**Kick-off: three-pole moulded-case circuit breaker, 100 A, 240 V AC**

Builders of distribution enclosures need a feeder breaker that takes cables at both ends and is replaced whole when it wears out. We plan 50,000 a year at a works cost below 40 dollars.

**Electrical**
- It carries 100 A at 60 Hz in air of 40 °C and interrupts 22 kA, to UL 489.
- At 135% of rated current it opens within two hours. It rides through 1,000 A of motor inrush and opens at once above 2,000 A.
- A fault on any pole opens all three, even if someone holds the handle on.
- If a contact has welded, the handle must not rest at OFF.
- It loses at most 25 W at full load, because the enclosures are closed.

**Fit**
- At most 185 mm long, 116 mm wide and 95 mm deep over the handle, and at most 1.8 kg.
- It stands on a flat, earthed steel plate with four No. 10 or M4 screws on 34.9 x 124 mm. The 34.9 mm runs across the breaker.
- Each terminal takes one copper or aluminium cable up to 250 kcmil (bare strands 14.6 mm across) and withstands a pull of 200 N on it.

**Use**
- One handle switches all poles and resets the breaker after a fault, with no more than 100 N at the grip.
- It is switched a few times a month for 20 years, with no service inside the case.

**Making**
We are a switchgear maker with our own moulding and press shops. Our moulds open in one straight line and have no side cores. Assembly is by hand with simple fixtures, so whatever needs setting must be reachable with the case shut.

# The design

**What the brief asks of the inside**

Three loads set the sizes: 100 A for years, 22 kA for half a cycle, and a 100 N hand. The earthed plate means that live metal at the back must be covered or stand well clear of it.

**Fitting three poles and one mechanism into 116 mm**

1. *Pole pitch 34.9 mm.* The mounting screws are 34.9 mm apart and must pass through insulation, so they go through the two walls between the poles. The case becomes 104.8 mm wide.
2. *Mechanism over the middle pole.* A fourth bay beside the poles would make the case 139.7 mm wide. Instead, one crossbar carries the motion to the outer poles.
3. *One break per pole.* Two breaks in series would share the arc, but a second 19.5 mm chute bay with a 3 mm wall makes the case 188.5 mm long. With one break it is 166 mm: load lug, trip unit, mechanism, chute, line lug.

**Contacts and arc**

4. *Copper path.* The straps are 18.8 x 3 mm, 1.8 A/mm². The arms are 4 x 7.2 mm, 3.5 A/mm². Only the tips are solid silver alloy (AgSnO2), for cost.
5. *Contact force.* Each contact spring gives about 24.5 N/mm x 2 mm = 49 N, 11.5 mm behind the arm's pin. The tip is 30 mm in front, so it presses with 49 x 11.5 / 30 = 19 N.
6. *Arc chute.* Seven notched steel plates stand 3.5 mm apart, four of them between the open tips. Gas leaves through a slotted fibre baffle and ducts beside the line lug.

**Snapping shut, and opening under a held handle**

7. *Toggle and two springs.* A handle geared straight to the contacts would close as slowly as the hand moves. Here the springs snap a toggle of 17 mm links, with about 17.5 N/mm x 4.2 mm = 73 N each at ON.
8. *Latched cradle.* The toggle hangs from a cradle, not from the frame. Released, the cradle flies up and the contacts open wherever the handle is.
9. *Welded contacts.* At ON the knee stands 5.5 mm on the line side of the handle's pivot. With the overtravel used up against a weld, about 2.5 mm remains, and just under 2 mm at OFF, where the cradle dips 1.1°, so the springs still pull the handle back to ON.
10. *Steel frame.* Pivots in the moulding would put latch and cradle at the mercy of shrinkage. A 1.5 mm S355 channel holds both, pierced in one die.
11. *Latch.* The cradle presses 3.3 mm beside the latch pin, which tips the latch unless friction reaches about 0.5. A hardened plate on the trip bar props the latch's tail by 0.7 mm.

**Telling an overload from inrush**

12. *Thermal-magnetic trip.* Electronics would need current sensors, a board and a release, too much for 40 dollars.
13. *Separate heater.* A plain 14 x 1 mm bimetal in the current path would melt at 22 kA. A brass loop of 14 x 1.5 mm carries the current and warms the bimetal riveted to it: (100 A)² x 0.33 mΩ = 3.3 W. Copper would give about a quarter of that heat.
14. *The same loop is the magnet's one turn.* At high current the magnet pulls in an armature that strikes the trip bar. One bar serves three poles.

**Insulation and terminals**

15. *BMC case.* The heater runs 1 mm under the cover's ceiling at about 110 °C, where a thermoplastic could soften. Glass-filled polyester does not melt, and it is cheap. The lug pockets open to the back and the end, so straight moulds suffice.
16. *Aluminium lugs.* Six lugs of 4.8 cm³ in copper would add 0.18 kg, leave 10 g of the mass limit, and cost more. The bore is 16 mm for the 14.6 mm cable.
17. *Cable pull.* The load strap's ears bear on a wall: 200 N / 8 mm² = 25 MPa. The line strap's collar sits in a recess: 200 N / (7 x 2 mm) = 14 MPa.

**How each family is made at 50,000 a year**

- *Base, cover, handle, crossbar, trip bar:* compression-moulded without undercuts, the crossbar from a long-glass epoxy compound and the others from BMC. Flat walls along the pull have 0.6° of draft where they are deeper than 1 mm; the crossbar's flats slope at 45° to it.
- *Straps, heater, bimetal, frame, yoke, carriers, magnet, latch:* progressive dies; bends at least half a sheet thickness inside, and the heater's one thickness.
- *Arms, links, cradle, armature, arc plates, latch plate:* blanked, after any holes are pierced. Cradle and latch plate are case hardened.
- *Pins and cable screws:* cold headed. Shoulders on the riveted pins keep the joints free.
- *Lugs:* sawn from an extrusion that already has the cable bore, then drilled and tapped.
- *Tips:* pressed and sintered. *Springs:* coiled. *Fibre sheets:* cut on steel-rule dies.
- *Bought:* standard screws, washers and rivets, and flexible copper leads, two of 10 mm² a pole.

**Order of assembly**

1. Braze the tips; weld heaters to load straps and leads to heaters and arms.
2. Build the trip units and chutes on the bench.
3. Build the middle pole and toggle into the frame, pass the crossbar through, and swage the carriers on it.
4. Add latch, springs, yoke and trip bar; grease the pivots, latching faces and reset ramp.
5. Screw the line straps into the base. Lower mechanism and trip units together in a fixture and screw them from the back.
6. Add chutes and baffles, then the cover with the handle in its slot.
7. Set each bimetal's screw with a key through the empty load pocket, and lock it with lacquer.
8. Fit the lugs, test, pour resin over the strap, heater and frame screws in the base's back, and glue on the insulating strip, then the sheet that covers the back.

**Check against the brief**

| Target | Verdict |
|---|---|
| 185 x 116 x 95 mm | Met: 166 x 104.8 x 84.3 mm, the last with the handle upright in mid-swing |
| 1.8 kg | Met: 1.6 kg |
| Mounting pattern, 250 kcmil | Met: 5.3 mm holes on 34.9 x 124 mm; 16 mm bore for 14.6 mm strands |
| 200 N cable pull | Met at the straps' seats: 25 and 14 MPa, where BMC bears over 100 MPa in compression. The cable screw's grip is not shown: its tightening torque must be set and the pull tested |
| 100 A at 40 °C, 25 W | To be tested; estimate 21 W |
| 135% within two hours | To be tested after calibration |
| Ride 1,000 A, trip above 2,000 A | To be tested; estimate 1,100 to 1,550 A with scatter |
| 22 kA, UL 489 | To be tested, once the heater is widened at its rivets |
| All poles open, handle held | Served by the layout and the epoxy crossbar; to be confirmed by test, also of the crossbar's journals |
| No OFF with a welded contact | Met by geometry for the middle pole; with an outer pole welded, the crossbar's twist and the pivots' play must be worked out, then tested |
| 100 N at the grip | To be tested; estimate 26 N to close, 30 N to open, 40 N to reset |
| 20 years without service | To be tested; greased for life |
| 40 dollars | Not costed; served by the thermal-magnetic trip, aluminium lugs and small silver tips. Parts and labour must be added up before release |
| Straight moulds, setting from outside | Met |

Trade-offs, and what they leave open:
- The breaker does not limit the fault current. Half a cycle at 22 kA warms the heater by an estimated 180 K, and by 450 K beside its rivet holes. An offset first loop can bring about three times that heat, enough to melt the brass there. This stays open: widen the heater at the rivets by the 5 mm that the holes take, then check in the 22 kA test that it stays whole and the bimetal's setting does not shift.
- The crossbar's journals can see 40 MPa in a short circuit, which would leave little margin in BMC. A break there would leave an outer pole closed on the fault, so the crossbar is moulded from a long-glass epoxy compound, which is much stronger but dearer. Its journals must still be loaded to breaking in a test.
- Reset depends on grease: at a friction of 0.3 it would take about 85 N. The force must be measured with aged grease too, and the ramp made gentler if it exceeds 100 N.
- The lug pockets are moulded open at the back, where the heads of the lug screws would stand bare, 9.6 mm above the earthed plate. A 0.8 mm fibre sheet therefore covers the whole back, with holes for the mounting screws. The shortest way through air now leads round the sheet's end and is about 14 mm. That distance has to be proved in the UL 489 tests.

The tests of the crossbar's journals and of the distance to the plate hold up the release, because a broken crossbar or a flashover to the plate could start a fire.

design.py (build123d, millimetres) builds the pieces and their assembly, and ends with product, the parts list, where each made piece names the folder of its shop programs. Its other words: bodies: what moves as one, the first standing still; joins: how the copies of a body hold; joints: a tree, each at 0 in the pose drawn; stops: copies that meet at the end of a range; loops: pins that close a linkage; followers: pushed along until they touch; springs: their two ends; order: each copy with the way it comes from, and how far; show: about six seconds of the product at work; stands: false if it is held, hung or bolted down; mounted: what a wall, door or bench holds; comes_out: pulls right out; in_place: wound, tied or threaded where it sits; yearly: how many are made in a year; spec: the ratings, loads, sizes and flows of such a product; tools: tool points with their payload; harnesses: wires and cables with their ends, holds and runs, cut to length. Part 1 of 2:

FILE: design.py
"""Lengths run from the load end, heights from the back. Base and cover have the height along z;
the working pieces have it along y, and z across the poles."""
from math import atan2, copysign, cos, degrees, dist, radians, sin, sqrt

from build123d import *


# Case
LENGTH, WIDTH, PITCH = 166, 104.8, 34.9
POLES, WALLS = (-PITCH, 0, PITCH), (-PITCH / 2, PITCH / 2)
BACK, SEAM, FACE, RAISED = 1, 50, 66.5, 68
DRAFT = 0.6
END_STEP, END_INSET = 7.8, 1
POCKET_L, POCKET_W, MOUTH_L, MOUTH_W, MOUTH_H, BRIDGE = 26.5, 20.2, 9.3, 25.4, 46.3, 4
GROOVE_W, GROOVE_PITCH, GROOVE_D, GROOVE_H, WALL_CHAMFER = 2.1, 3.6, 4.2, 44, 5
PAD_L, PAD_W, FOOT_X, FOOT_Y = 35.5, 9.5, (42.5, 61), 32
LABEL_X, LABEL_H = (76, 102), 15.5
MOUNT_X, MOUNT_D, MOUNT_BACK_D, MOUNT_BORE = 21, 5.3, 7, 9.5  # for No. 10 fillister or M4 screws, on 34.9 x 124
COVER_SCREW_X, COVER_SCREW_SEAT, COVER_SCREW_L, COVER_SCREW_HEAD = 11, 62, 22.2, 2.6
RAISED_X, LUG_HOLE_D = (29, 122.5), 16.3
FLUTE_Y, FLUTE_PITCH, FLUTE_W, FLUTE_D = 19, 7.4, 6, 1
ESCUTCHEON_L, ESCUTCHEON_W, ESCUTCHEON_H, ARCH_H, SLOT_L, SLOT_W = 58, 26.6, 69.5, 73, 39, 14
PROBE_X, BLIND_X = 132.5, 129.5
STRIP_X, STRIP_L, STRIP_W, STRIP_T, STRIP_SEAT = 80.5, 37, 11.5, 0.8, 2
SEAL_D, BIG_SEAL_D, SEAL_T, SPARE_SEAL_Y = 7.2, 9.5, 1.5, 45
LOAD_SCREW_X, LOAD_SCREW_Y, HEATER_SCREW_X, LINE_SCREW_X = 34, 8.5, 50, 121.5
FLOOR, TRIP_FLOOR, FRAME_SEAT, CEILING, ARM_STOP = 4.5, 9, 7.6, 63.5, 40.7
STRAP_SCREW_SEAT, HEATER_SCREW_SEAT, FRAME_SCREW_SEAT = 7.4, 6, 5.2
CAP_HEAD, PAN_HEAD, SHEET_BOSS, STRAP_BOSS = 4, 3.1, 1.3, 2
CELL_X, MIDDLE_W, POLE_WALL, SIDE_WALL, BAY_X, BAY_W = (29, 115.6), 33.7, 3.1, 3.5, (116.5, 136), 26.6
LAP_X, LAP_W, LAP_H, LAP_PROUD = (29, 138.7), 1.9, 3, 0.4
WIRE_STOP_X, WIRE_STOP_GAP, VENT_Y, VENT_END = (139.9, 142.2), 0.35, 26, 158

# Terminals
LUG_X, LUG_L, LUG_W, LUG_H, BORE_D, BORE_H = 14.5, 18, 18.8, 27.5, 16, 14.3  # bore for cable to 250 kcmil
STRAP_Y, STRAP_T = 14.5, 3
STRAP_TOP, STRAP_END = STRAP_Y + STRAP_T, LUG_X - LUG_L / 2
CABLE_SCREW_D, CABLE_SCREW_PITCH, CABLE_SCREW_L, KEY = 12.7, 1.27, 18, 6.35  # 1/2-20 UNF, 1/4 in key
CABLE_SCREW_YS, CABLE_SCREW_HOME = [38] * 3 + [34] * 3, 26  # their tips at the load and the line end, and run right in
SOCKET_DEPTH, SCREW_CHAMFER, DIMPLE, COUNTERSINK_D = 6, 0.9, 1.5, 14.5
LOCK_WASHER_T, EAR_X, EAR_W = 1.2, (29.5, 38.5), 26.2

# Contacts and arc chutes
TIP_X, TIP_L, TIP_W, TIP_T = 127, 6.5, 6, 2
ARM_T, ARM_H, ARM_TAIL, HEEL_GAP, CONTACT_SPRING_X, CONTACT_SPRING_L = 4, 7.2, 8.8, 0.55, -11.5, 9.5
BAR, JOURNAL_D, CARRIER_HALF, CARRIER_Y, EYE_WALL = 11, 10.8, 3.3, -7.7, 2.4
PLATE_X, PLATE_L, PLATE_W, PLATE_Y, PLATE_PITCH, PLATES = 119, 16.8, 21, 21.25, 3.5, 7
TAB_X, TAB_W, TAB_HOLE, TAB_HEAD, TAB_FLARE = ((2.25, 12.25), (7.25,)), 2.5, 3, 0.6, 0.6
BAFFLE_X, BAFFLE_W = 136, 25.2

# Toggle mechanism; its pivots, the latching faces and the reset ramp are greased for life
SHEET, LINK_T, CRADLE_T, PIN_D, TAIL_D, PIN_PLAY = 1.5, 1, 2, 4, 3, 0.1
CROSSBAR, ARM_PIN, LINK_PIN, CRADLE_PIN = (72, 17.5), (97, 17.5), (92.3, 51.1), (110, 50)
HANDLE_PIVOT, LATCH_PIN, TRIP_PIVOT = (88, 34.5), (67, 38.8), (54.5, 35.5)
LINK_L, LINK_W, COLLAR_D, SHOULDER_D, STUD_D, UPPER_LINK_Z, LOWER_LINK_Z = 17, 7.5, 5.4, 4.2, 5, 1.6, 2.65
FRAME_HALF, YOKE_HALF, FRAME_SCREW_X, FRAME_SCREW_Z, STOP_R = 12.75, 14.4, 82, 6.8, 10.5
LEAN, YOKE_TOP, YOKE_X, HOOK, RESET_PIN = 18, 30, (-6, 8.8), (7.7, 31), (-8.2, 21.5)
SHIELD_R, SHIELD_T, SHIELD_W, SHIELD_ARC, GRIP_R, GRIP_W, GRIP_T = 35.8, 2.2, 19, 49.5, 49, 13.2, 6.5
HEAD_RIM, HEAD_H, UPSET_RIM, UPSET_H, STUD_L = 0.9, 0.6, 0.55, 0.5, 2.1
KNEE_PIN_L, HOOK_GROOVE_D, HOOK_GROOVE_W, SPACER_D, SPACER_BORE, SPACER_L = 21.4, 3.2, 1.9, 7, 4.2, 11.55
MAIN_SPRING_Z, LATCH_Y, LATCH_HALF, LATCH_PIN_D, LATCH_OFFSET, OVERLAP, BITE = 7.95, 43.5, 11.05, 3, 3.3, 1.1, 0.7

# Trip units
HEATER_X, HEATER_W, HEATER_TOP, HEATER_TOES, HEATER_LAP_W = (29.5, 40.2), 14, 62.5, (37.3, 55), 11
BIMETAL_X, BIMETAL_T, BIMETAL_Y, BIMETAL_ROOT = HEATER_X[1] + SHEET, 1, (19.5, 59.5), 54
RIVET_D, RIVET_Y, RIVET_Z = 2.5, 55.7, 3.2
MAGNET_X, MAGNET_HALF, MAGNET_Y = HEATER_X[1] - SHEET, 11.4, (30.5, BIMETAL_Y[1])
CALIBRATION_Y, CALIBRATION_L, CALIBRATION_GAP, THREAD_BOSS, KEY_HOLE_D = 23.5, 5, 0.4, 1.1, 2.5
KNIFE_EDGE, ARMATURE_LEAN, ARMATURE_H, ARMATURE_TAIL = (46.6, 35.5), 14, 24, 8.5
NOTCH_FLOOR, PIVOT_EAR_H, NECK_H, NECK_W, TONGUE_W = 2.5, 3.2, 2.2, 14, 8
RETURN_SPRING_Z, RETURN_HOOK_Y, TAIL_HOOK = 8.9, 21.8, -3.5
TRIP_JOURNAL_D, TRIP_LEG_X, TRIP_LEG_W, TRIP_LEG_L, LATCH_SPRING_X, LATCH_SPRING_Y = 5, -8, 7, 14, 59.8, 33

# Travel of each joint from ON, in degrees
OFF, TRIPPED, FOLD, TRIP, DIP = 36, 17, -36.4, -18.8, 1.1  # at OFF the cradle dips clear of the latch
UNLATCH, LIFT, RELEASE, WIPE, BLOW_OPEN, WARM = 13.7, -8.8, 17, -4.1, 4.35, 3.2


def turned(point, angle, origin=(0, 0)):
    """A point of a piece that stands at origin, turned by angle."""
    c, s = cos(radians(angle)), sin(radians(angle))
    return origin[0] + c * point[0] - s * point[1], origin[1] + s * point[0] + c * point[1]


def heading(a, b):
    return degrees(atan2(b[1] - a[1], b[0] - a[0]))


def offset_of(point, origin):
    return point[0] - origin[0], point[1] - origin[1]


def both_ends(x, ys):
    return [(end, y) for end in (x, LENGTH - x) for y in ys]


LUGS, MOUNTS, COVER_SCREWS = both_ends(LUG_X, POLES), both_ends(MOUNT_X, WALLS), both_ends(COVER_SCREW_X, WALLS)
STRAP_SCREWS = [(LINE_SCREW_X, y) for y in POLES] + [(LOAD_SCREW_X, y + side * LOAD_SCREW_Y) for y in POLES for side in (-1, 1)]
HEATER_SCREWS, SPARE_SEALS = [(HEATER_SCREW_X, y) for y in POLES], [(HEATER_SCREW_X, side * SPARE_SEAL_Y) for side in (-1, 1)]
FRAME_SCREWS = [(FRAME_SCREW_X, side * FRAME_SCREW_Z) for side in (-1, 1)]
BEARING_Y = (MIDDLE_W + POLE_WALL) / 2
TOGGLE_SPAN = dist(ARM_PIN, LINK_PIN) / 2
KNEE = turned((TOGGLE_SPAN, sqrt(LINK_L**2 - TOGGLE_SPAN**2)), heading(ARM_PIN, LINK_PIN), ARM_PIN)
PIN_HOLE, TAIL_HOLE = PIN_D + PIN_PLAY, TAIL_D + PIN_PLAY
LOW = (Align.CENTER, Align.CENTER, Align.MIN)
HIGH = (Align.CENTER, Align.CENTER, Align.MAX)


def outline(corners, radius=0.8, mode=Mode.ADD):
    """Sketch a polygon with round corners; a third number is that corner's own radius."""
    with BuildSketch(mode=Mode.PRIVATE) as shape:
        Polygon(*[c[:2] for c in corners], align=None)
        for x, y, *own in corners:
            if r := own[0] if own else radius:
                fillet(shape.vertices().sort_by_distance((x, y, 0))[0], r)
    face = shape.face()
    add(face if face.normal_at().Z > 0 else -face, mode=mode)


def holes(points, d):
    with Locations(*points):
        Circle(d / 2, mode=Mode.SUBTRACT)


def drafted(xs, y, width, z0, z1, r=0, mode=Mode.ADD):
    """Extrude a rectangle from height z0 to z1, narrowing by the draft."""
    length = abs(xs[1] - xs[0])
    with BuildSketch(Plane((sum(xs) / 2, y, z0), (1, 0, 0), (0, 0, z1 - z0)), mode=Mode.PRIVATE) as plan:
        RectangleRounded(length, width, r) if r else Rectangle(length, width)
    extrude(plan.sketch, abs(z1 - z0), taper=DRAFT, mode=mode)


def bore(points, d, z0, z1, mode=Mode.SUBTRACT):
    with Locations(*[(x, y, (z0 + z1) / 2) for x, y in points]):
        Cylinder(d / 2, abs(z1 - z0), mode=mode)


def web(origin, rise, along, length, half, r):
    """Extrude the web of a sheet channel with its two bends; the flanks rise from it, half from the middle."""
    with BuildSketch(Plane(origin, rise, along), mode=Mode.PRIVATE) as section:
        with Locations((10, 0)):
            RectangleRounded(20, 2 * (half + SHEET), r + SHEET)
            RectangleRounded(20 - 2 * SHEET, 2 * half, r, mode=Mode.SUBTRACT)
        Rectangle(2 * (r + SHEET), 2 * (half + SHEET), mode=Mode.INTERSECT)
    extrude(section.sketch, length, dir=along)


def band(points, r, thickness, width):
    """Extrude a bent strip along its middle line."""
    with BuildSketch(mode=Mode.PRIVATE) as section:
        with BuildLine():
            FilletPolyline(*points, radius=r)
        trace(line_width=thickness)
    extrude(section.sketch, width / 2, both=True)


def collar(place, d, thickness, height):
    """Draw a collar out of a sheet, whose middle is at this place, and tap it."""
    with Locations(place):
        Cylinder((d + thickness) / 2, thickness / 2 + height, align=LOW)
        Cylinder(d / 2, thickness + 2 * height, mode=Mode.SUBTRACT)


def pin_holes(points, d, half):
    """Holes for shouldered pins through a channel: the shank passes one flank, the thinner tail the other."""
    bore(points, d + PIN_PLAY, half, half + SHEET)
    bore(points, d * TAIL_D / PIN_D + PIN_PLAY, -half, -half - SHEET)


def cells():
    """Middle and width of the three pole compartments."""
    outer = (WIDTH - MIDDLE_W) / 2 - POLE_WALL - SIDE_WALL
    return [(0, MIDDLE_W), *[(side * ((WIDTH - outer) / 2 - SIDE_WALL), outer) for side in (-1, 1)]]


NOTCHES = [(CROSSBAR, JOURNAL_D + 0.25), (TRIP_PIVOT, TRIP_JOURNAL_D + 0.2)]
LAPS = [(y + side * ((width + LAP_W) / 2 - LAP_PROUD), side) for y, width in cells()[1:] for side in (-1, 1)]  # the cover laps the four long walls


def notch_top(axis, d):
    return d + 2 * (SEAM - axis[1]) * sin(radians(DRAFT))


def base_hollow():
    with BuildPart() as hollow:
        for y, width in cells():
            drafted(CELL_X, y, width, SEAM, FLOOR, r=1.5)
        for y in POLES:
            drafted((CELL_X[1] - 3, LENGTH - POCKET_L - 0.2), y, BAY_W, SEAM, FLOOR)
            drafted((POCKET_L - 1.5, LENGTH - POCKET_L + 1.5), y, POCKET_W + 1, SEAM, STRAP_Y)
            drafted((BAY_X[1], VENT_END), y, MOUTH_W, SEAM, VENT_Y)  # vent ducts on both sides of the line lug, out to the end
            drafted((BAY_X[0] - 1, BAY_X[1] + 1), y, 12, FLOOR, STRAP_Y, mode=Mode.SUBTRACT)  # line strap's seat
        for xs in ((BAY_X[0] - 3.5, BAY_X[0]), (BAY_X[1], LENGTH - POCKET_L + 1), (POCKET_L, EAR_X[1])):  # chutes' walls, load straps' seats
            drafted(xs, 0, WIDTH, FLOOR, STRAP_Y, mode=Mode.SUBTRACT)
        drafted((POCKET_L, HEATER_TOES[1] + 2), 0, WIDTH, FLOOR, TRIP_FLOOR, mode=Mode.SUBTRACT)
        drafted((HEATER_TOES[1], 104), 0, 2 * BEARING_Y, FLOOR, FRAME_SEAT, mode=Mode.SUBTRACT)
        for (x, h), d in NOTCHES:  # the crossbar's bearings are round; the trip bar's have a flat floor, which it cannot climb
            top = notch_top((x, h), d)
            drafted((x - top / 2, x + top / 2), 0, 2 * BEARING_Y + 7, SEAM, h if (x, h) == CROSSBAR else h - d / 2 + 0.05)
        with Locations((CROSSBAR[0], 0, CROSSBAR[1])):
            Cylinder(NOTCHES[0][1] / 2, 2 * BEARING_Y + 6, rotation=(90, 0, 0))
        for y, side in LAPS:
            drafted((LAP_X[0] - 0.3, LAP_X[1] + 0.3), y - side * 0.7, LAP_W + 1.6, SEAM, SEAM - LAP_H - 0.3)
        bore(COVER_SCREWS, 3, SEAM, SEAM - 13, Mode.ADD)
        bore(STRAP_SCREWS[:3], 7.3, STRAP_Y, STRAP_Y - STRAP_BOSS - 0.2, Mode.ADD)  # room for the line straps' collars
    return hollow.part


def make_base():
    with BuildPart() as base:
        drafted((0, LENGTH), 0, WIDTH - 2 * END_INSET, SEAM, 0, r=1)
        drafted((END_STEP, LENGTH - END_STEP), 0, WIDTH, SEAM, 0)
        with BuildSketch():  # the back is relieved between its pads
            with Locations((LENGTH / 2, 0)):
                Rectangle(LENGTH - 2 * POCKET_L + 2, WIDTH)
            with Locations(*both_ends(0, (*WALLS, -WIDTH / 2, WIDTH / 2))):
                RectangleRounded(2 * PAD_L, PAD_W, 2, mode=Mode.SUBTRACT)
            with Locations(*[(sum(FOOT_X) / 2, side * WIDTH / 2) for side in (-1, 1)]):
                RectangleRounded(FOOT_X[1] - FOOT_X[0], WIDTH - 2 * FOOT_Y, 2, mode=Mode.SUBTRACT)
        extrude(amount=BACK, mode=Mode.SUBTRACT)
        for end, inward in ((0, 1), (LENGTH, -1)):  # lug pockets, open to the end and the back
            for y in POLES:
                drafted((end - inward, end + inward * MOUTH_L), y, MOUTH_W, 0, MOUTH_H, mode=Mode.SUBTRACT)
                drafted((end + inward * BRIDGE, end + inward * POCKET_L), y, POCKET_W, 0, SEAM, mode=Mode.SUBTRACT)
            for y in [wall + side * GROOVE_PITCH / 2 for wall in WALLS for side in (-1, 1)]:  # creepage grooves
                drafted((end - inward, end + inward * GROOVE_D), y, GROOVE_W, 0, GROOVE_H, mode=Mode.SUBTRACT)
        with BuildSketch(Plane.XZ):
            with Locations(*both_ends(0, [0])):
                RegularPolygon(WALL_CHAMFER, 4)
        extrude(amount=PITCH, both=True, mode=Mode.SUBTRACT)
        drafted(LABEL_X, -WIDTH / 2, 1.6, 0, LABEL_H, mode=Mode.SUBTRACT)
        add(base_hollow(), mode=Mode.SUBTRACT)
        with Locations(*MOUNTS):
            Cone(MOUNT_BACK_D / 2, MOUNT_D / 2, SEAM, align=LOW, mode=Mode.SUBTRACT)
        drafted((STRIP_X - STRIP_W / 2 - 1.2, STRIP_X + STRIP_W / 2 + 1.2), 0, STRIP_L + 4, 0, STRIP_SEAT, 1.5, Mode.SUBTRACT)
        bore(SPARE_SEALS, SEAL_D, 0, BACK + SEAL_T)
        for points, d, hole, seat, top in ((STRAP_SCREWS, SEAL_D, 4.5, STRAP_SCREW_SEAT, STRAP_Y), (HEATER_SCREWS, BIG_SEAL_D, 4.5, HEATER_SCREW_SEAT, TRIP_FLOOR),
                                           (FRAME_SCREWS, SEAL_D, 3.4, FRAME_SCREW_SEAT, FRAME_SEAT)):
            for size, z in ((d, seat), (hole, top)):
                with Locations(*points):
                    Cone(size / 2 + z * sin(radians(DRAFT)), size / 2, z, align=LOW, mode=Mode.SUBTRACT)
    return base.part


def cover_hollow():
    x, h = HANDLE_PIVOT
    with BuildPart() as hollow:
        for r, width in ((SHIELD_R + 0.3, SHIELD_W + 1.2), (YOKE_TOP + 1.6, 2 * (YOKE_HALF + SHEET) + 0.8)):  # tracks of the handle's shield and yoke
            with BuildPart():
                drafted((x - r, x + r), 0, width, SEAM, ARCH_H)
                with Locations((x, 0, h)):
                    Cylinder(r, WIDTH, rotation=(90, 0, 0), mode=Mode.INTERSECT)
        for y, width in cells():
            drafted(CELL_X, y, width - 2 * LAP_PROUD * bool(y), SEAM, CEILING, r=1.5)
        for y in POLES:
            drafted((CELL_X[1] - 3, BAY_X[1] - 0.5), y, PLATE_W - 0.2, SEAM, CEILING - 3, r=1.5)
            for xs in ((BRIDGE, POCKET_L - 0.4), (LENGTH - BRIDGE, WIRE_STOP_X[1])):
                drafted(xs, y, LUG_W + 0.4, SEAM, CEILING)
    return hollow.part


def make_cover():
    x, h = HANDLE_PIVOT
    ends = (x - ESCUTCHEON_L / 2, x + ESCUTCHEON_L / 2)
    with BuildPart() as cover:
        drafted(ends, 0, ESCUTCHEON_W, RAISED, ARCH_H + 1)  # escutcheon: two arched rails with flat pads between
        with BuildSketch(Plane.XZ):
            with BuildLine():
                ThreePointArc((ends[0], ESCUTCHEON_H), (x, ARCH_H), (ends[1], ESCUTCHEON_H))
                Polyline((ends[1], ESCUTCHEON_H), (ends[1], RAISED), (ends[0], RAISED), (ends[0], ESCUTCHEON_H))
            make_face()
        extrude(amount=ESCUTCHEON_W, both=True, mode=Mode.INTERSECT)
        drafted((ends[0] - 1, ends[1] + 1), 0, SLOT_W + 0.2, ARCH_H + 1, ESCUTCHEON_H, mode=Mode.SUBTRACT)
        drafted((0, LENGTH), 0, WIDTH - 2 * END_INSET, SEAM, FACE, r=1)
        drafted((END_STEP, LENGTH - END_STEP), 0, WIDTH, SEAM, FACE)
        drafted(RAISED_X, 0, WIDTH, SEAM, RAISED)
        with BuildSketch(Plane.YZ.offset(ends[0])):
            with Locations(*[(side * (FLUTE_Y + i * FLUTE_PITCH), RAISED) for side in (-1, 1) for i in range(5)]):
                Polygon((-FLUTE_W / 2, 0), (0, -FLUTE_D), (FLUTE_W / 2, 0), align=None)
        extrude(amount=ESCUTCHEON_L, mode=Mode.SUBTRACT)
        add(cover_hollow(), mode=Mode.SUBTRACT)
        for z, length, width in ((CEILING, 28, SLOT_W - 0.2), (RAISED, 31.4, SLOT_W - 0.05), (ESCUTCHEON_H, SLOT_L, SLOT_W)):  # handle slot
            with BuildSketch(Plane((x, 0, z))):
                Rectangle(length, width)
        loft(ruled=True, mode=Mode.SUBTRACT)
        for y in POLES:  # a rib that keeps the armature in its notches
            with BuildPart():
                drafted((KNIFE_EDGE[0] - 1, turned((SHEET, ARMATURE_H), -ARMATURE_LEAN, KNIFE_EDGE)[0]), y, 3, CEILING, KNIFE_EDGE[1] + ARMATURE_H - 1)
                with Locations((KNIFE_EDGE[0], y, KNIFE_EDGE[1])):
                    Cylinder(ARMATURE_H + 0.6, 4, rotation=(90, 0, 0), mode=Mode.SUBTRACT)
        for y in POLES:  # wire stops that also keep the straps down
            drafted((POCKET_L - 0.3, POCKET_L + 2.3), y, POCKET_W + 0.6, SEAM, STRAP_TOP + WIRE_STOP_GAP)
            drafted((POCKET_L - 1, POCKET_L + 3), y, KEY_HOLE_D, STRAP_TOP, CALIBRATION_Y + KEY_HOLE_D / 2, mode=Mode.SUBTRACT)  # passes the calibrating key
            drafted(WIRE_STOP_X, y, LUG_W, SEAM, STRAP_TOP + WIRE_STOP_GAP)
            drafted((BAFFLE_X + SHEET + 0.1, WIRE_STOP_X[0] + 1), y, 2.5, SEAM, STRAP_TOP + WIRE_STOP_GAP)  # backs the baffle and parts the gas
            for side in (-1, 1):  # roofs of the vent ducts, which shut them off from the hole for the cable screw
                drafted((WIRE_STOP_X[0], VENT_END - 0.3), y + side * (LUG_W + MOUTH_W) / 4, (MOUTH_W - LUG_W) / 2 - 0.4, SEAM, STRAP_TOP + LUG_H - 1)
        for y in (-PITCH, PITCH):  # posts that catch the outer arms
            drafted((CELL_X[1] - 6, CELL_X[1] + 0.5), y, 7, CEILING, ARM_STOP)
        for y, _ in LAPS:  # lips that keep the arcs' gases in and apart
            drafted(LAP_X, y, LAP_W, SEAM, SEAM - LAP_H)
        for (nx, nh), d in NOTCHES:  # tongues that shut the bearings
            half = notch_top((nx, nh), d) / 2 - 0.15
            for y in (-BEARING_Y, BEARING_Y):
                drafted((nx - half, nx + half), y, POLE_WALL, SEAM, nh + d / 2)
        for points, d, depth in ((LUGS, LUG_HOLE_D, FACE - CEILING), ([(BLIND_X, y) for y in WALLS], 5.9, 6),
                                 (MOUNTS, MOUNT_BORE, 6), (MOUNTS, MOUNT_D + 0.35, FACE - SEAM),
                                 (COVER_SCREWS, SEAL_D, FACE - COVER_SCREW_SEAT), (COVER_SCREWS, 4.1, FACE - SEAM)):
            with BuildSketch(Plane.XY.offset(FACE).reverse()):
                with Locations(*points):
                    Circle(d / 2)
            extrude(amount=depth, taper=DRAFT, mode=Mode.SUBTRACT)
        bore([(PROBE_X, y) for y in POLES], 4.6, FACE - 1.5, FACE)
        bore([(PROBE_X, y) for y in POLES], 3, FACE - 4, FACE)
    return cover.part


def make_handle():
    inner, rear, front, foot = SHIELD_R - SHIELD_T, YOKE_X[0] - 0.05, YOKE_X[1] + 0.05, YOKE_TOP - SHEET - 0.7
    with BuildPart() as handle:
        with BuildSketch():
            Circle(SHIELD_R)
            holes([(0, -2.2)], 2 * (inner + 2.2))  # the shield thins toward its ends
            outline([(0, 0), turned((0, 2 * SHIELD_R), -SHIELD_ARC), turned((0, 2 * SHIELD_R), SHIELD_ARC)], 0, Mode.INTERSECT)
        extrude(amount=SHIELD_W / 2, taper=DRAFT, both=True)
        with BuildSketch():  # the hub straddles the yoke's web, with a lead-in at each side
            outline([(rear - 2.5, foot), (rear - 0.7, foot), (rear, foot + 1), (rear, YOKE_TOP), (front, YOKE_TOP), (front + 0.8, foot), (front + 2.5, foot),
                     (front + 2.5, inner - 0.5), (0, inner + 1), (rear - 2.5, inner)], 0)
        extrude(amount=SHIELD_W / 2, taper=DRAFT, both=True)
        with BuildSketch():  # grip
            outline([(-GRIP_T / 2, inner, 0), (GRIP_T / 2, inner, 0), (GRIP_T / 2, GRIP_R), (-GRIP_T / 2, GRIP_R)], 1.5)
        extrude(amount=GRIP_W / 2, taper=DRAFT, both=True)
        for side in (-1, 1):  # room for the springs' hooks
            drafted((HOOK[0] - 5, HOOK[0] + 5), HOOK[1] - 3, 8, side * SHIELD_W / 2, side * (MAIN_SPRING_Z - 1.4), mode=Mode.SUBTRACT)
    return handle.part


def make_lug():
    with BuildPart() as lug:
        with BuildSketch(Plane.YZ):
            RectangleRounded(LUG_W, LUG_H, 0.5, align=(Align.CENTER, Align.MIN))
            holes([(0, BORE_H)], BORE_D)
        extrude(amount=LUG_L / 2, both=True)
        bore([(0, 0)], CABLE_SCREW_D, BORE_H, LUG_H)
        with Locations((0, 0, LUG_H)):
            Cone(0, COUNTERSINK_D / 2, COUNTERSINK_D / 2, align=HIGH, mode=Mode.SUBTRACT)
        bore([(0, 0)], 5, 0, BORE_H)
    return lug.part


def make_cable_screw():
    with BuildPart() as screw:
        Cylinder(CABLE_SCREW_D / 2, CABLE_SCREW_L, align=LOW)
        chamfer(screw.edges().filter_by(GeomType.CIRCLE), SCREW_CHAMFER)
        with BuildSketch(Plane.XY.offset(CABLE_SCREW_L)):
            RegularPolygon(KEY / 2, 6, major_radius=False)
        extrude(amount=-SOCKET_DEPTH, mode=Mode.SUBTRACT)
        with Locations((0, 0, CABLE_SCREW_L - SOCKET_DEPTH)):
            Cone(0, DIMPLE, DIMPLE, align=HIGH, mode=Mode.SUBTRACT)
    return screw.part


def make_line_strap():
    with BuildPart() as strap:
        with BuildSketch():
            start, end = BAY_X[0] - 1, LENGTH - STRAP_END
            outline([(start, -LUG_W / 2, 3), (end, -LUG_W / 2), (end, LUG_W / 2), (start, LUG_W / 2, 3)], 1)
            holes([(LENGTH - LUG_X, 0)], 5.5)
        extrude(amount=STRAP_T)
        collar(Pos(LINE_SCREW_X, 0, STRAP_T / 2) * Rot(180, 0, 0), 4, STRAP_T, STRAP_BOSS)
    return strap.part


def make_load_strap():
    """Two screws hold its ears to the base, and the ears' shoulders take the cable's pull."""
    with BuildPart() as strap:
        with BuildSketch():
            side = [(STRAP_END, LUG_W / 2), (EAR_X[0], LUG_W / 2, 0.4), (EAR_X[0], EAR_W / 2, 1.5), (EAR_X[1], EAR_W / 2, 1.5)]
            outline(side + [(x, -y, *r) for x, y, *r in side[::-1]], 1)
            holes([(LUG_X, 0)], 5.5)
            holes([(LOAD_SCREW_X, side * LOAD_SCREW_Y) for side in (-1, 1)], 4)
        extrude(amount=STRAP_T)
    return strap.part


def make_contact_tip():
    with BuildPart() as tip:
        with BuildSketch():
            RectangleRounded(TIP_L, TIP_W, 0.8)
        extrude(amount=TIP_T)
        chamfer(tip.edges().group_by(Axis.Z)[-1], 0.3)
    return tip.part


def make_arm():
    face, nose = STRAP_TOP + 2 * TIP_T - ARM_PIN[1], TIP_X + TIP_L / 2 - ARM_PIN[0]
    floor = CROSSBAR[1] + CARRIER_Y + SHEET - ARM_PIN[1]
    seat, heel, rear, front = floor + CONTACT_SPRING_L, floor + HEEL_GAP, CONTACT_SPRING_X - 3.3, CONTACT_SPRING_X + 3.3
    with BuildPart() as arm:
        with BuildSketch():
            outline([(rear - 2.5, 4.5, 2), (rear - 2.5, 0), (rear, 0), (rear, seat, 0.2), (front, seat, 0.2), (front, heel), (8.5, heel, 1.5),
                     (17.5, face, 4), (nose, face, 0.5), (nose, face + ARM_H, 2), (14, face + ARM_H, 3), (7.5, 4.2, 4), (1, 5.8, 4),
                     (-7, ARM_TAIL, 4), (-14, ARM_TAIL, 3)])
            holes([(0, 0)], PIN_HOLE)
        extrude(amount=ARM_T / 2, both=True)
    return arm.part


def make_carrier(crimped=True):
    x, y = offset_of(ARM_PIN, CROSSBAR)
    root, eye = CARRIER_Y + SHEET + 0.8, BAR / 2 + EYE_WALL
    start = eye + 1.6
    with BuildPart() as carrier:
        with BuildSketch(Plane.XY.offset(CARRIER_HALF)):
            outline([(-eye, -eye, 3), (eye, -eye), (eye, root + 1.2, 0.7), (start, root + 1.2, 0.7), (start, root, 0), (x + 9, root, 0), (x + 9, 0, 2),
                     (x + 3, y + 4.8, 3), (x - 3, y + 4.8, 3), (x - 7, 3, 3), (eye + 3, 3, 3), (eye - 1, eye, 3), (-eye, eye, 3)])
            hole = BAR if crimped else BAR + 0.2  # slides on, then is swaged shut on the bar
            Rectangle(hole, hole, mode=Mode.SUBTRACT)
        extrude(amount=SHEET)
        if crimped:  # the punch's marks
            with Locations((0, 0, CARRIER_HALF + SHEET)), PolarLocations(BAR / 2 + 1, 4):
                Box(1, BAR / 2, 0.3, align=HIGH, mode=Mode.SUBTRACT)
        mirror(about=Plane.XY)
        web((start, CARRIER_Y, 0), (0, 1, 0), (1, 0, 0), x + 9 - start, CARRIER_HALF, 0.8)
        pin_holes([(x, y)], PIN_D, CARRIER_HALF)
    return carrier.part


def journalled(r, journal_d, half):
    """Revolve a bar along x with a journal at each pole wall."""
    a, b, j = BEARING_Y - 2.2, BEARING_Y + 2.2, journal_d / 2
    side = [(a - 0.5, r), (a, j), (b, j), (b + 0.5, r), (half - 0.5, r), (half, 0)]
    with BuildSketch(mode=Mode.PRIVATE) as section:
        outline([(-x, y) for x, y in side[::-1]] + side, 0)
    revolve(section.sketch, Axis.X)


def make_crossbar():
    with BuildPart() as bar:
        journalled(BAR * 0.69, JOURNAL_D, PITCH + 7)
        Box(WIDTH, BAR, BAR, rotation=(45, 0, 0), mode=Mode.INTERSECT)
    return bar.part


def make_link(far_hole=PIN_HOLE):
    with BuildPart() as link:
        with BuildSketch():
            SlotCenterPoint((LINK_L / 2, 0), (0, 0), LINK_W)
            holes([(0, 0)], PIN_HOLE)
            holes([(LINK_L, 0)], far_hole)
        extrude(amount=LINK_T / 2, both=True)
    return link.part


def make_upper_link():
    return make_link(TAIL_HOLE)


NOSE_X = LATCH_PIN[0] + LATCH_OFFSET  # far enough beside the pin to tip the latch even when dry
NOSE_R = dist((NOSE_X, LATCH_Y), CRADLE_PIN)  # the cradle's end is an arc about its pin, so that it keeps the latch open while tripped


def make_cradle():
    top, lobe = LATCH_Y - CRADLE_PIN[1], KNEE[0] + COLLAR_D / 2 - CRADLE_PIN[0]
    start, end = (turned(offset_of(turned(RESET_PIN, handle - LEAN, HANDLE_PIVOT), CRADLE_PIN), -cradle) for handle, cradle in ((TRIPPED, TRIP), (OFF, DIP)))
    way = heading(start, end)  # the ramp down which the reset pin drives the cradle, from tripped to past the latch
    with BuildPart() as cradle:
        with BuildSketch():
            outline([(-NOSE_R - 1, top, 0), (-NOSE_R - 1, -20.2, 0), (-32.3, -20.2, 1), (-29.7, -9.6, 3.3), (lobe, -11.8, 2), (lobe, -17.6), (-11, -17.6),
                     turned((-6, -STOP_R), 5) + (2,), turned((0, -STOP_R / cos(radians(15))), 20) + (STOP_R,), turned((1.5, -STOP_R), 35) + (1,),  # stops the arm
                     (4.2, 4.3, 4), (-4, 4.3, 4), (-7.5, 2.5, 4), (-21.9, 6.75, 4.2), (-21.9, -2.1, 2.3),
                     turned((-2, PIN_D / 2), way, start) + (2,), turned((0.9, PIN_D / 2), way, end) + (0.6,), turned((0.6, PIN_D / 2 + 3.4), way, end), (-37.2, -4.2, 1.5), (-37.2, top, 0.5)])
            Circle(NOSE_R, mode=Mode.INTERSECT)
            holes([(0, 0)], PIN_HOLE)
            holes([offset_of(LINK_PIN, CRADLE_PIN)], SHOULDER_D + PIN_PLAY)
        extrude(amount=CRADLE_T / 2, both=True)
    return cradle.part


def make_latch():
    back, front, top = TRIP_PIVOT[0] + 0.1 - BITE - LATCH_PIN[0], LATCH_OFFSET + OVERLAP, LATCH_Y - LATCH_PIN[1]
    with BuildPart() as latch:
        with BuildSketch(Plane.XY.offset(LATCH_HALF)):
            outline([(back + 3, top - 1, 0), (back + 3, top - 2.2), (-2.5, -3.5, 3), (front, -3.5, 3), (front, top - 1, 0)])
            holes([(0, 0)], LATCH_PIN_D + PIN_PLAY)
        extrude(amount=SHEET)
        mirror(about=Plane.XY)
        web((back + 3, top + SHEET, 0), (0, -1, 0), (1, 0, 0), front - back - 3, LATCH_HALF, 1)
        with Locations((back, top)):  # the tail that rests on the latch plate
            Box(3, SHEET, 2 * LATCH_HALF - 5, align=(Align.MIN, Align.MIN, Align.CENTER))
    return latch.part


def make_frame():
    root, rear, front, nose = FRAME_SEAT + 2 * SHEET, FRAME_SCREW_X - 3.7, 102, TRIP_PIVOT[0] + 0.1
    reach, way = dist(RESET_PIN, (0, 0)), heading((0, 0), RESET_PIN) - LEAN
    on, off = ([turned((reach + out, side * PIN_D / 2), way + swing, HANDLE_PIVOT) for out in (2.3, -2.4)] for swing, side in ((0, -1), (OFF, 1)))  # the reset pin's stops
    with BuildPart() as frame:
        with BuildSketch(Plane.XY.offset(FRAME_HALF)):
            outline([(rear, root, 0), (front, root, 0), (front, 24, 5), (114.7, 45, 5), (114.7, 54.7, 4.5), (103, 54.7, 5), (94, 59.5, 2), *on,
                     turned((reach - 2, 0), way + OFF / 2, HANDLE_PIVOT) + (10,), *off[::-1], (66.5, 49.5, 2), (64.5, LATCH_Y - 0.6, 2),
                     (nose, LATCH_Y - 0.6), (nose, 39.5), (58.5, 39.5, 3), (58.5, FRAME_SEAT), (63.3, FRAME_SEAT),  # a leg stands behind the crossbar
                     (63.3, 26.5, 6), (80.7, 26.5, 6), (80.7, 13.5, 2), (rear, root + 0.8, 0.5)], 0.6)
            holes([HANDLE_PIVOT], PIN_HOLE)
        extrude(amount=SHEET)
        mirror(about=Plane.XY)
        web((rear, FRAME_SEAT, 0), (0, 1, 0), (1, 0, 0), front - rear, FRAME_HALF, SHEET)
        pin_holes([CRADLE_PIN], PIN_D, FRAME_HALF)
        pin_holes([LATCH_PIN], LATCH_PIN_D, FRAME_HALF)
        with Locations(*[(x, FRAME_SEAT + SHEET / 2, z) for x, z in FRAME_SCREWS]):
            Cylinder(1.5, SHEET, rotation=(90, 0, 0), mode=Mode.SUBTRACT)
    return frame.part


def make_handle_yoke():
    (rear, front), root, ear = YOKE_X, YOKE_TOP - 2 * SHEET, RESET_PIN[0] - 4.3
    with BuildPart() as yoke:
        with BuildSketch(Plane.XY.offset(YOKE_HALF)):
            outline([(rear, -4), (-rear, -4), (front, root - 3, 4), (front, root, 0), (rear, root, 0), (ear, root - 0.6, 4), (ear, 18, 3), (rear, 8, 4)])
            with Locations((0, -3.05)):  # fork on the stud
                SlotCenterToCenter(6, STUD_D + PIN_PLAY, rotation=90, mode=Mode.SUBTRACT)
        extrude(amount=SHEET)
        mirror(about=Plane.XY)
        web((rear, YOKE_TOP, 0), (0, -1, 0), (1, 0, 0), front - rear, YOKE_HALF, SHEET)
        pin_holes([RESET_PIN], PIN_D, YOKE_HALF)
        with BuildSketch(Plane.XZ.offset(-YOKE_TOP)):  # slots that keep the springs' hooks in their planes
            with Locations(*[(HOOK[0] - 3.3, side * MAIN_SPRING_Z) for side in (-1, 1)]):
                SlotOverall(4.2, HOOK_GROOVE_W)
        extrude(amount=SHEET, mode=Mode.SUBTRACT)
    return yoke.part


# Shouldered pins: diameter, and half the inside width of the channel that they cross
PINS = {"Arm pin": (PIN_D, CARRIER_HALF), "Frame pin": (PIN_D, FRAME_HALF), "Latch pin": (LATCH_PIN_D, FRAME_HALF), "Reset pin": (PIN_D, YOKE_HALF)}


def tail(d, z, through, upset):
    """A pin's end that passes a sheet from the shoulder at z, and is spun over outside it."""
    end = z + through
    if upset:
        bore([(0, 0)], d + 2 * UPSET_RIM, end, end + copysign(UPSET_H, through), Mode.ADD)
    else:
        end += copysign(UPSET_H * (1 + 2 * UPSET_RIM / d) ** 2, through)
    bore([(0, 0)], d, z, end, Mode.ADD)


def make_pin(name, upset=True):
    d, half = PINS[name]
    with BuildPart() as pin:
        bore([(0, 0)], d, -half, half + SHEET, Mode.ADD)
        bore([(0, 0)], d + 2 * HEAD_RIM, half + SHEET, half + SHEET + HEAD_H, Mode.ADD)
        tail(d * TAIL_D / PIN_D, -half, -SHEET, upset)
    return pin.part


def make_link_pin(upset=True):
    """Its shoulders keep the upper links apart, so that the cradle stays free between them."""
    half = UPPER_LINK_Z - LINK_T / 2
    with BuildPart() as pin:
        Cylinder(SHOULDER_D / 2, 2 * half)
        for side in (-1, 1):
            tail(TAIL_D, side * half, side * LINK_T, upset)
    return pin.part


def make_yoke_stud():
    """Its spigot ends inside the frame's wall, which the main springs sweep."""
    with BuildPart() as stud:
        Cylinder(STUD_D / 2, STUD_L, align=LOW)
        Cylinder(PIN_D / 2, SHEET - 0.1, align=HIGH)
    return stud.part


def make_knee_pin():
    with BuildPart() as pin:
        Cylinder(PIN_D / 2, KNEE_PIN_L)
        Cylinder(COLLAR_D / 2, CRADLE_T)
        with BuildSketch(Plane.XY.offset(MAIN_SPRING_Z), Plane.XY.offset(-MAIN_SPRING_Z)):
            Circle(PIN_D)
            Circle(HOOK_GROOVE_D / 2, mode=Mode.SUBTRACT)
        extrude(amount=HOOK_GROOVE_W / 2, both=True, mode=Mode.SUBTRACT)
    return pin.part


def make_latch_plate(stock=0):
    top, half = LATCH_Y - TRIP_PIVOT[1] + stock, FRAME_HALF + SHEET
    with BuildPart() as plate:
        with BuildSketch(Plane.YZ.offset(0.1)):
            outline([(-6, -2.5), (6, -2.5), (6, 4.5), (half, 4.5), (half, top), (-half, top), (-half, 4.5), (-6, 4.5)])
            holes([(0, 1.3)], 2.5)
        extrude(amount=-SHEET)
    return plate.part


def trip_legs():
    with BuildPart() as legs:
        for y in POLES:
            drafted((TRIP_LEG_X - 0.1, 2), y, TRIP_LEG_W, 0, -TRIP_LEG_L)
        with BuildSketch(Plane.XZ):  # room for the braids
            outline([(2, -1), (TRIP_LEG_X + 3.5, -TRIP_LEG_L), (3, -TRIP_LEG_L), (3, -1)], 0)
        extrude(amount=WIDTH / 2, both=True, mode=Mode.SUBTRACT)
    return legs.part


def spring_pocket():
    with BuildPart() as pocket:
        bore([(LATCH_SPRING_X - TRIP_PIVOT[0], 0)], 4.4, LATCH_SPRING_Y - TRIP_PIVOT[1], 4, Mode.ADD)
    return pocket.part


def make_trip_bar():
    x = LATCH_SPRING_X - TRIP_PIVOT[0]
    with BuildPart() as bar:
        add(trip_legs())
        with BuildSketch(Plane.XZ):  # the legs slope away from the armatures
            outline([(TRIP_LEG_X, -9), (TRIP_LEG_X + 1.6, -3), (-2.5, 0), (TRIP_LEG_X - 2, 0), (TRIP_LEG_X - 2, -9)], 0)
        extrude(amount=WIDTH / 2, both=True, mode=Mode.SUBTRACT)
        with BuildPart(mode=Mode.PRIVATE) as shaft:
            journalled(3.2, TRIP_JOURNAL_D, PITCH + 5)
        add(shaft.part, rotation=(0, 0, 90))
        for end, z in ((2.2, 3.8), (x + 3.7, 2), (x + 3.7, -4.2)):  # holder of latch plate and spring
            drafted((-3.4, end), 0, 16, 0, z)
        add(spring_pocket(), mode=Mode.SUBTRACT)
        add(make_latch_plate(), mode=Mode.SUBTRACT)
    return bar.part


def cross_holes(x, d):
    """Holes through a sheet of the trip unit: two for the rivets, and one for the calibration screw or its key."""
    with Locations(*[(x, RIVET_Y, side * RIVET_Z) for side in (-1, 1)]):
        Cylinder(RIVET_D / 2 + 0.05, 2 * SHEET, rotation=(0, 90, 0), mode=Mode.SUBTRACT)
    with Locations((x, CALIBRATION_Y)):
        Cylinder(d / 2, 2 * SHEET, rotation=(0, 90, 0), mode=Mode.SUBTRACT)


def make_heater():
    """A brass loop of 0.33 milliohm that carries the pole's current: it warms the bimetal and is the magnet's one turn."""
    outer, inner, lap, top, foot = (v + SHEET / 2 for v in (*HEATER_X, STRAP_TOP, HEATER_TOP - SHEET, TRIP_FLOOR))
    with BuildPart() as heater:
        band([(HEATER_TOES[0], lap), (outer, lap), (outer, top), (inner, top), (inner, foot), (HEATER_TOES[1], foot)], 1.5 * SHEET, SHEET, HEATER_W)
        with Locations(*[(HEATER_X[0] + 2 * SHEET + 0.5, lap, side * HEATER_W / 2) for side in (-1, 1)]):  # the lap lies between the strap's screws
            Box(5, SHEET, HEATER_W - HEATER_LAP_W, align=(Align.MIN, Align.CENTER, Align.CENTER), mode=Mode.SUBTRACT)
        with Locations((outer, CALIBRATION_Y)):
            Cylinder(KEY_HOLE_D / 2, SHEET, rotation=(0, 90, 0), mode=Mode.SUBTRACT)
        cross_holes(inner, 3.4)
        collar(Pos(HEATER_SCREW_X, foot) * Rot(-90, 0, 0), 4, SHEET, SHEET_BOSS)
    return heater.part


def make_bimetal():
    """It is riveted on the heater, its high-expansion side toward it, and carries no current."""
    with BuildPart() as bimetal:
        with BuildSketch(Plane.YZ.offset(BIMETAL_X)):
            outline([(BIMETAL_Y[0], -HEATER_W / 2), (BIMETAL_Y[1], -HEATER_W / 2), (BIMETAL_Y[1], HEATER_W / 2), (BIMETAL_Y[0], HEATER_W / 2)])
        extrude(amount=BIMETAL_T)
        cross_holes(BIMETAL_X, 3)
        collar(Pos(BIMETAL_X + BIMETAL_T / 2, CALIBRATION_Y) * Rot(0, 90, 0), 3, BIMETAL_T, THREAD_BOSS)
    return bimetal.part


def make_magnet():
    (x, y), root, (low, top), wide = KNIFE_EDGE, MAGNET_X + SHEET + 1, MAGNET_Y, MAGNET_HALF + SHEET
    with BuildPart() as magnet:
        with BuildSketch(Plane.XY.offset(MAGNET_HALF)):  # flank with pole face and notch
            outline([(root, low, 0), (root + 1, low), (x - 2.6, y - NOTCH_FLOOR, 1.5), (x + 4.3, y - NOTCH_FLOOR, 2), (x + 4.3, y + PIVOT_EAR_H, 0.5),
                     (*turned((SHEET, 3.6), -ARMATURE_LEAN, KNIFE_EDGE), 0.5), (*turned((SHEET, 0), -ARMATURE_LEAN, KNIFE_EDGE), 0),
                     (x, y, 0), (x, top), (root, top, 0)])
        extrude(amount=SHEET)
        mirror(about=Plane.XY)
        web((MAGNET_X, low, 0), (1, 0, 0), (0, 1, 0), top - low, MAGNET_HALF, 1)
        with BuildSketch(Plane((MAGNET_X, 0, 0), (0, 0, -1), (1, 0, 0))):  # the spring's anchor hangs from the back
            side = [(wide, RETURN_HOOK_Y - 2.5), (wide, low - 1.6), (8.5, low - 1.6, 0.7), (8.5, low, 0)]
            outline(side + [(-z, h, *r) for z, h, *r in side[::-1]])
            holes([(-RETURN_SPRING_Z, RETURN_HOOK_Y)], 1.8)  # the spring hooks round the bridge between these two
            holes([(-RETURN_SPRING_Z, RETURN_HOOK_Y + 4)], 3)
        extrude(amount=SHEET)
        cross_holes(MAGNET_X, KEY_HOLE_D)
    return magnet.part


def make_armature():
    """A neck parts its plate from its ears, so that the flux crosses the air gap and not the pivots; its tongue strikes the trip bar."""
    wide, narrow, shoulder, plate = MAGNET_HALF + SHEET, MAGNET_HALF - 0.2, TAIL_HOOK - 2.5, PIVOT_EAR_H + NECK_H
    with BuildPart() as armature:
        with BuildSketch(Plane((0, 0, 0), (0, 0, -1), (1, 0, 0))):
            side = [(TONGUE_W / 2, -ARMATURE_TAIL), (TONGUE_W / 2, shoulder), (narrow, shoulder), (narrow, 0, 0.2), (wide, 0, 0.2),
                    (wide, PIVOT_EAR_H, 0.3), (NECK_W / 2, PIVOT_EAR_H), (NECK_W / 2, plate), (wide, plate), (wide, ARMATURE_H)]
            outline(side + [(-z, h, *r) for z, h, *r in side[::-1]])
            holes([(side * RETURN_SPRING_Z, TAIL_HOOK) for side in (-1, 1)], 1.8)
        extrude(amount=SHEET)
    return armature.part


def make_arc_plate(staked=True):
    """Two tabs on one edge and one on the other; every second plate is turned over, which staggers the holes in the sides."""
    half = PLATE_W / 2
    head = TAB_HEAD if staked else TAB_HEAD * (1 + 2 * TAB_FLARE / TAB_W)
    with BuildPart() as plate:
        with BuildSketch():
            outline([(0, -half), (PLATE_L, -half), (PLATE_L, half), (0, half), (0, 5), (11.8, 4.2, 2), (14, 0, 1.5), (11.8, -4.2, 2), (0, -5)])
            for side, xs in zip((1, -1), TAB_X):
                with Locations(*[(x, side * (half + SHEET / 2)) for x in xs]):
                    Rectangle(TAB_W, SHEET)
                with Locations(*[(x, side * (half + SHEET + head / 2)) for x in xs]):
                    Rectangle(TAB_W + 2 * TAB_FLARE * staked, head)
        extrude(amount=SHEET / 2, both=True)
    return plate.part


def make_chute_side(right):
    with BuildPart() as side:
        with BuildSketch():
            outline([(BAY_X[0] + 0.2, FLOOR), (BAY_X[1] - 0.2, FLOOR), (BAY_X[1] - 0.2, SEAM - 0.3), (BAY_X[0] + 0.2, SEAM - 0.3)], 1)
            holes([(PLATE_X + x, PLATE_Y + i * PLATE_PITCH) for i in range(PLATES) for x in TAB_X[(i + right) % 2]], TAB_HOLE)
        extrude(amount=SHEET / 2, both=True)
    return side.part


def make_baffle():
    height = SEAM - STRAP_TOP - 0.4
    with BuildPart() as baffle:
        with BuildSketch():
            with Locations((0, height / 2)):
                RectangleRounded(BAFFLE_W, height, 0.5)
                with GridLocations(0, 6.5, 1, 4):
                    SlotOverall(15, 3.1, mode=Mode.SUBTRACT)
        extrude(amount=SHEET)
    return baffle.part


def make_strip():
    with BuildPart() as strip:
        with BuildSketch():
            RectangleRounded(STRIP_W, STRIP_L, 1)
        extrude(amount=-STRIP_T)
    return strip.part


def make_back_sheet():
    """It parts the lug screws from the earthed plate, and is cut from the same fibre as the strip."""
    with BuildPart() as sheet:
        with BuildSketch():
            with Locations((LENGTH / 2, 0)):
                RectangleRounded(LENGTH - 1, WIDTH - 1, 2)
            holes(MOUNTS, MOUNT_BACK_D)
        extrude(amount=-STRIP_T)
    return sheet.part


def make_seal(d=SEAL_D):
    with BuildPart() as seal:
        Cylinder(d / 2, SEAL_T, align=LOW)
    return seal.part


def make_tube(d, hole, length):
    """Springs, washers and the cradle's spacers."""
    with BuildPart() as tube:
        Cylinder(d / 2, length, align=LOW)
        Cylinder(hole / 2, length, align=LOW, mode=Mode.SUBTRACT)
    return tube.part


def make_cover_screw():
    with BuildPart() as screw:
        Cylinder(3.2, COVER_SCREW_HEAD, align=LOW)
        fillet(screw.edges().sort_by(Axis.Z)[-1], 2.2)
        with Locations((0, 0, COVER_SCREW_HEAD)):
            Box(7, 1, 2.2, mode=Mode.SUBTRACT)
        Cylinder(1.75, COVER_SCREW_L, align=HIGH)
    return screw.part


def make_pan_screw(d, length, head_d, head_h):
    with BuildPart() as screw:
        Cylinder(head_d / 2, head_h, align=LOW)
        fillet(screw.edges().sort_by(Axis.Z)[-1], 0.57 * head_h)
        with Locations((0, 0, head_h)):
            Box(head_d / 2, 1, head_h, mode=Mode.SUBTRACT)
            Box(1, head_d / 2, head_h, mode=Mode.SUBTRACT)
        Cylinder(d / 2, length, align=HIGH)
    return screw.part


def make_socket_screw(d, length, head_d, head_h, key, edge):
    with BuildPart() as screw:
        Cylinder(head_d / 2, head_h, align=LOW)
        fillet(screw.edges().sort_by(Axis.Z)[-1], edge)
        with BuildSketch(Plane.XY.offset(head_h)):
            RegularPolygon(key / 2, 6, major_radius=False)
        extrude(amount=-0.6 * head_h, mode=Mode.SUBTRACT)
        Cylinder(d / 2, length, align=HIGH)
    return screw.part

def make_calibration_screw():
    with BuildPart() as screw:
        Cylinder(1.5, CALIBRATION_L, align=HIGH)
        with BuildSketch():
            RegularPolygon(0.75, 6, major_radius=False)
        extrude(amount=-2, mode=Mode.SUBTRACT)
    return screw.part


def make_rivet():
    grip = 2 * SHEET + BIMETAL_T
    with BuildPart() as rivet:
        Cylinder(RIVET_D / 2, grip, align=HIGH)
        with Locations(Pos(), Pos(0, 0, -grip) * Rot(180, 0, 0)):
            Cone(2.2, 1.2, 1.4, align=LOW)
    return rivet.part


# Springs: wire, outside diameter, active coils, free length, ends, and the two seats or hooks
MAIN_WAY = heading(KNEE, turned(HOOK, -LEAN, HANDLE_PIVOT))
WEB_Y = CROSSBAR[1] + CARRIER_Y + SHEET
SPRINGS = {
    "Main spring": (1.65, 9, 10.6, 28, "hooks", turned((-2.45, 0), MAIN_WAY, KNEE), turned(HOOK, -LEAN, HANDLE_PIVOT)),
    "Contact spring": (1.1, 6.2, 4.5, 11.5, "closed", (ARM_PIN[0] + CONTACT_SPRING_X, WEB_Y), (ARM_PIN[0] + CONTACT_SPRING_X, WEB_Y + CONTACT_SPRING_L)),
    "Latch spring": (0.35, 4, 8, 16, "closed", (LATCH_SPRING_X, LATCH_SPRING_Y), (LATCH_SPRING_X, LATCH_Y)),
    "Armature spring": (0.5, 3.2, 8, 9.1, "hooks", (MAGNET_X + SHEET / 2, RETURN_HOOK_Y + 0.5), turned((SHEET / 2, TAIL_HOOK - 0.5), -ARMATURE_LEAN, KNIFE_EDGE)),
}


def make_spring(name):
    wire, outer, *_, a, b = SPRINGS[name]
    return make_tube(outer, outer - 2 * wire, dist(a, b))


SIDE = Pos(0, 0, WIDTH / 2) * Rot(0, 0, 90)
CASE = SIDE * Rot(-90, 0, 0)
DOWN = Rot(180, 0, 0)


def place(point=(0, 0), z=0, angle=0):
    """The place of a working piece: length, height, and distance from the middle pole."""
    return SIDE * Pos(*point, z) * Rot(0, 0, angle)


def upright(point, z=0):
    return place(point, z) * Rot(-90, 0, 0)


def lengthwise(point, z=0, angle=0):
    return place(point, z, angle) * Rot(0, 90, 0)


def spring_at(name, z):
    *_, a, b = SPRINGS[name]
    return lengthwise(a, z, heading(a, b)) * Rot(0, 0, 90)


def at(point, z=0):
    return list(place(point, z).position)


SEALED = ((STRAP_SCREWS, STRAP_SCREW_SEAT - CAP_HEAD), (SPARE_SEALS, BACK + SEAL_T), (FRAME_SCREWS, STRIP_SEAT + SEAL_T))
SMALL_SEALS = [*[Pos(x, y, z) * DOWN for points, z in SEALED for x, y in points], Pos(LENGTH - COVER_SCREW_X, PITCH / 2, COVER_SCREW_SEAT + COVER_SCREW_HEAD)]

if __name__ == "__main__":
    lug, cable_screw, lug_screw, lock_washer = make_lug(), make_cable_screw(), make_pan_screw(5, 10, 9.5, 3.7), make_tube(9.2, 5.1, LOCK_WASHER_T)
    line_strap, load_strap, tip, arm, carrier = make_line_strap(), make_load_strap(), make_contact_tip(), make_arm(), make_carrier()
    heater, bimetal, magnet, armature, rivet = make_heater(), make_bimetal(), make_magnet(), make_armature(), make_rivet()
    arc_plate, left_side, right_side, baffle, stud = make_arc_plate(), make_chute_side(False), make_chute_side(True), make_baffle(), make_yoke_stud()
    link, upper_link, washer, spacer = make_link(), make_upper_link(), make_tube(9, 4.3, 0.8), make_tube(SPACER_D, SPACER_BORE, SPACER_L)
    cover_screw, calibration_screw, heater_screw = make_cover_screw(), make_calibration_screw(), make_pan_screw(4, 6, 8, PAN_HEAD)
    strap_screw, frame_screw = make_socket_screw(4, 10, 7, CAP_HEAD, 3, 0.3), make_socket_screw(3, 5, 5.7, 1.65, 2, 1.4)
    small_seal, large_seal = make_seal(), make_seal(BIG_SEAL_D)
    pin = {name: make_pin(name) for name in PINS}
    spring = {name: make_spring(name) for name in SPRINGS}
    assembly = Compound(children=[
        CASE * make_base(),  # Base-1
        CASE * make_cover(),  # Cover-1
        *[CASE * Pos(x, y, COVER_SCREW_SEAT) * Rot(0, 0, 70) * cover_screw for x, y in COVER_SCREWS],  # Cover screw
        *[upright((x, STRAP_TOP), z) * lug for x, z in LUGS],  # Lug
        *[upright((x, y), z) * cable_screw for (x, z), y in zip(LUGS, CABLE_SCREW_YS)],  # Cable screw
        *[upright((x, STRAP_Y), z) * DOWN * lock_washer for x, z in LUGS],  # Lock washer
        *[upright((x, STRAP_Y - LOCK_WASHER_T), z) * DOWN * lug_screw for x, z in LUGS],  # Lug screw
        *[upright((0, STRAP_Y), z) * line_strap for z in POLES],  # Line strap
        *[upright((x, STRAP_SCREW_SEAT), z) * DOWN * strap_screw for x, z in STRAP_SCREWS],  # Strap screw
        *[upright((TIP_X, STRAP_TOP), z) * tip for z in POLES],  # Fixed contact
        *[upright((TIP_X, STRAP_TOP + 2 * TIP_T), z) * DOWN * tip for z in POLES],  # Moving contact
        *[place(ARM_PIN, z) * arm for z in POLES],  # Contact arm
        *[place(ARM_PIN, z) * pin["Arm pin"] for z in POLES],  # Arm pin
        *[place(ARM_PIN, z + side * LOWER_LINK_Z - 0.4) * washer for z in (-PITCH, PITCH) for side in (-1, 1)],  # Arm washer
        *[spring_at("Contact spring", z) * spring["Contact spring"] for z in POLES],  # Contact spring
